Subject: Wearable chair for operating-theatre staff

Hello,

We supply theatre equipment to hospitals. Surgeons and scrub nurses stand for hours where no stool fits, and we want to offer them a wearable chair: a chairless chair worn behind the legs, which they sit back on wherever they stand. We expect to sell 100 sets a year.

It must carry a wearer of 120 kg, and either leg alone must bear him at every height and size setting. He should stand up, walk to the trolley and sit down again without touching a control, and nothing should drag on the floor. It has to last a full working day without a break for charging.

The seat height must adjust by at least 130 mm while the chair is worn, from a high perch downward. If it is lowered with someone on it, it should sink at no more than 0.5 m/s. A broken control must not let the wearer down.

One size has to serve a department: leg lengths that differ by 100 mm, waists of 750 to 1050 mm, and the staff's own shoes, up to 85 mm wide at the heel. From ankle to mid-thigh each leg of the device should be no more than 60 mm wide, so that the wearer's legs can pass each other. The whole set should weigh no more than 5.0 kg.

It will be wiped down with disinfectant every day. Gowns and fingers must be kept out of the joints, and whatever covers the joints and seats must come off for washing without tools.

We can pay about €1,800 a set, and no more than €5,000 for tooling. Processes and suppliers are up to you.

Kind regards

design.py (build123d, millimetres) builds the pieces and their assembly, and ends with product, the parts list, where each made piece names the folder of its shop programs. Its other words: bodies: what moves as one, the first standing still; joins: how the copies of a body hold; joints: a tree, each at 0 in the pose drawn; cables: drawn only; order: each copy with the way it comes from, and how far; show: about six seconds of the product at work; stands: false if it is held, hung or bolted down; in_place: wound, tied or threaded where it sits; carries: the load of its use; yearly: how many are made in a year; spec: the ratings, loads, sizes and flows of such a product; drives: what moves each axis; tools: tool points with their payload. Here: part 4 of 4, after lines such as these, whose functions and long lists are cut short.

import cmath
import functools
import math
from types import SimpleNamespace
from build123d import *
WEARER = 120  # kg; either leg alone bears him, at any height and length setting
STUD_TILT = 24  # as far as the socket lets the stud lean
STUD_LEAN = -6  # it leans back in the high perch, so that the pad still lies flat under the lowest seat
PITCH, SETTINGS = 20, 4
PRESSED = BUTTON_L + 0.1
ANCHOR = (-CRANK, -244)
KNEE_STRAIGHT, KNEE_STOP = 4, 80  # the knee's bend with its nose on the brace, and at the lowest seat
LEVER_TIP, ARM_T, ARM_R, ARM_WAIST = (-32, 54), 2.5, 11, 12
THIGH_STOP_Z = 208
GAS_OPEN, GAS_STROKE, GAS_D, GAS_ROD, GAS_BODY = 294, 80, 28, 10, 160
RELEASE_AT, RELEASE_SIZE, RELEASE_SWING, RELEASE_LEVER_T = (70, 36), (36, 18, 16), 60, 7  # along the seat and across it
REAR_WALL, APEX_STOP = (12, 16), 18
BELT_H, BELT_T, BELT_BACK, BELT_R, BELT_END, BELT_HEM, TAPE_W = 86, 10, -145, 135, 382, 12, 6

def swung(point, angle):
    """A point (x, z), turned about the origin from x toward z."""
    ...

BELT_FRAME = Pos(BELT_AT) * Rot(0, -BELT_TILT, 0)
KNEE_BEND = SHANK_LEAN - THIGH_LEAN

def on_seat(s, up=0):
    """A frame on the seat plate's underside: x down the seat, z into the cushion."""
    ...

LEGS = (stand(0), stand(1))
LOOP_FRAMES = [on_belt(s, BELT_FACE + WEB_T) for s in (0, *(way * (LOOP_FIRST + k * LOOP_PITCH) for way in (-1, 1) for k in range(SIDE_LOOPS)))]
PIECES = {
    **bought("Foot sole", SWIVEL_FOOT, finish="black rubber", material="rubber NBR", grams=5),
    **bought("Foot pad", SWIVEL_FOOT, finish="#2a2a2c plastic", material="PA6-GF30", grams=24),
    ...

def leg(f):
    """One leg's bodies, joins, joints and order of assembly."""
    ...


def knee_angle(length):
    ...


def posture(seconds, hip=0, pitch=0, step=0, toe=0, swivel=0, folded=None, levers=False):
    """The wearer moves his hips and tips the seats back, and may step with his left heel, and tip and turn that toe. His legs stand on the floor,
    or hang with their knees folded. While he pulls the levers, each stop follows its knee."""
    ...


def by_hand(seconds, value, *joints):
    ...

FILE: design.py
KNEE_RANGE = (KNEE_STRAIGHT - KNEE_BEND, KNEE_STOP - KNEE_BEND)
HEIGHT_RANGE = (knee_angle(GAS_OPEN), KNEE_RANGE[1])
KNEE_HANG = 28  # the fold spring keeps about this bend in a hanging leg, or more
GAS_SHUT = math.dist(ANCHOR, swung(LEVER_TIP, KNEE_STOP))
ANKLE_RANGE = {"tilt": [-STUD_TILT - STUD_LEAN, STUD_TILT - STUD_LEAN], "lean": [1 - STUD_TILT, STUD_TILT - 1], "turn": [-30, 30]}
BEHIND = (25, 52)
SITTING = [(-1 - 6j, 1), (-2 - 15j, 2), (-4 - 28j, 5), (-7 - 45j, 8), (-13 - 80j, 15), (-19 - 118j, 22), (-25 - 155j, 28)]
RISING, STANDING = (2 - 12j, 2), (25 + 45j, 0)
STRIDE = [(25 + 45j, 0, -90 + 70j, -25, -15), (25 + 45j, 0, 50 + 45j, -8, -25), (25 + 42j, 7, 170 + 30j, 8, -25), (25 + 35j, 12, 230 + 12j, 12, -25)]
# The sheath loops beside the seat pivot, slides in its bracket, passes the knee on the outer side, and enters the shank by the plate's window: place (y outward) and heading
SHEATH_RUN = [
    ("seat", (10, 46, 12), (-0.98, 0.1, 0.05)), ("seat", (-31, 42, 0), (-0.5, -0.55, -0.65)), ("seat", (-24, 12, -33), (0.75, -0.45, -0.5)),
    ("thigh", (-18.5, 6, THIGH_STOP_Z), (0.05, 0, -1)), ("thigh", (-18, 16, 110), (0.05, 0.12, -1)), ("thigh", (-11, 19.7, 45), (0.06, 0, -1)),
    ("shank", (-19, 19.9, -55), (-0.15, 0, -1)), ("shank", (-27, 9.5, -108), (-0.06, -0.15, -1)), ("shank", (-28, 4, -150), (0, -0.08, -1)),
]
ROOT_STOPS, APEX_STOPS = (-30, 65), (APEX_STOP, 135)
RIGHT, LEFT = both = [leg(f) for f in LEGS]
DOWN_THE_LEG = list((LEGS[0].stud.position - LEGS[0].seat.position).normalized())
BUTTONS = [f"button {n + 1}" for n in range(4)]
BELT_LOOPS = [f"Belt loop-{k + 1}" for k in range(len(LOOP_FRAMES))]
BELT_LAYERS = ["Belt core-1", "Belt face-1", "Belt tape-1", "Belt tape-2", "Belt band-1"]
BELT_UP = list(Plane(BELT_FRAME).z_dir)
BELT_BUCKLE_HALVES = ["Belt socket-1", "Belt plug-1"]


def gather(what):
    return [item for side in both for item in getattr(side, what)]


product = {
    "name": "Wearable chair",
    "yearly": 100,
    "pieces": PIECES,
    "bodies": {"right binding": [], **RIGHT.bodies, "harness": [*gather("seat"), *BELT_LAYERS, *BELT_LOOPS, *BELT_BUCKLE_HALVES], **LEFT.bodies},
    "joins": [
        *gather("joins"),
        # The band is tacked in the middle of the back only, and pinches its own tails in the buckle
        ["Belt core-1", "Belt face-1", "glue"], *([layer, "Belt face-1", "sew"] for layer in BELT_LAYERS[2:]),
        *([loop, tape, "sew"] for loop in BELT_LOOPS for tape in BELT_LAYERS[2:4]),
    ],
    "joints": gather("joints"),
    **{what: gather(what) for what in ("loops", "stops", "couples", "followers", "springs", "slings", "bends")},
    # No supply, board or sensor. Each leg has a Bowden sheath and its wire, from the release lever to the rocker, a drawcord, and the top stitching of its sleeve.
    "cables": gather("cables"),
    "order": [
        {"group": "belt", "steps": [
            # The layers are stacked and sewn flat, and the belt is then curled
            {"put": BELT_LAYERS[:1]}, {"put": BELT_BUCKLE_HALVES, "from": [1, 0, 0], "travel": 40},
            *({"put": [copy], "from": BELT_UP, "travel": BELT_H + 10} for copy in BELT_LAYERS[1:4]), {"put": BELT_LAYERS[4:], "in_place": "threaded"},
            *({"put": [copy], "from": BELT_UP, "travel": BELT_H + 10} for copy in BELT_LOOPS),
            {"put": gather("locks"), "from": [0, 0, -1], "travel": 40}, {"put": gather("tabs"), "in_place": "threaded"},
        ]},
        {"group": "right leg", "steps": RIGHT.steps}, {"group": "left leg", "steps": LEFT.steps},
        {"put": ["@belt"]},
        {"put": ["@right leg"], "from": [0, -1, 0], "travel": 250}, *RIGHT.hang,
        {"put": ["@left leg"], "from": [0, 1, 0], "travel": 250}, *LEFT.hang,
    ],
    "show": [
        posture(0.4, *STANDING, folded=KNEE_BEND), by_hand(0.15, PRESSED, *BUTTONS),
        *(by_hand(0.35, length, "thigh length", "shank length") for length in (PITCH, 0)), by_hand(0.15, 0, *BUTTONS), posture(0.4),
        by_hand(0.25, RELEASE_SWING, "release lever"), *(posture(0.15, *pose, levers=True) for pose in SITTING + SITTING[-2:2:-1]), by_hand(0.25, 0, "release lever"),
        posture(0.15, *SITTING[2]), *(posture(0.2, *pose, folded=KNEE_HANG) for pose in (RISING, STANDING, *STRIDE, *STRIDE[2:0:-1], STANDING, RISING)),
        *(posture(0.2, *pose) for pose in SITTING[2:4]), by_hand(0.3, 0, "release lever"),
    ],
    "drives": [],  # passive: the wearer moves every axis
    "tools": [{"on": f"Seat plate-{f.k + 1}", "at": list((f.seat * on_seat(0)).position), "payload_kg": WEARER / 2} for f in LEGS],
    "carries": [{"on": ["Seat plate-1", "Seat plate-2"], "newtons": 10 * WEARER, "way": DOWN_THE_LEG}],
    "spec": {
        "grams": 5000,
        "loads": [{"on": f"Hip block-{f.k + 1}", "newtons": 10 * WEARER, "at": list(f.seat.position), "way": DOWN_THE_LEG} for f in LEGS],
        "work": [{"drive": f"{f.side} release lever", "by": "finger", "out": f"{f.side} valve", "travel": 1.9, "newtons": 30} for f in LEGS],
    },
    "stands": False,
}
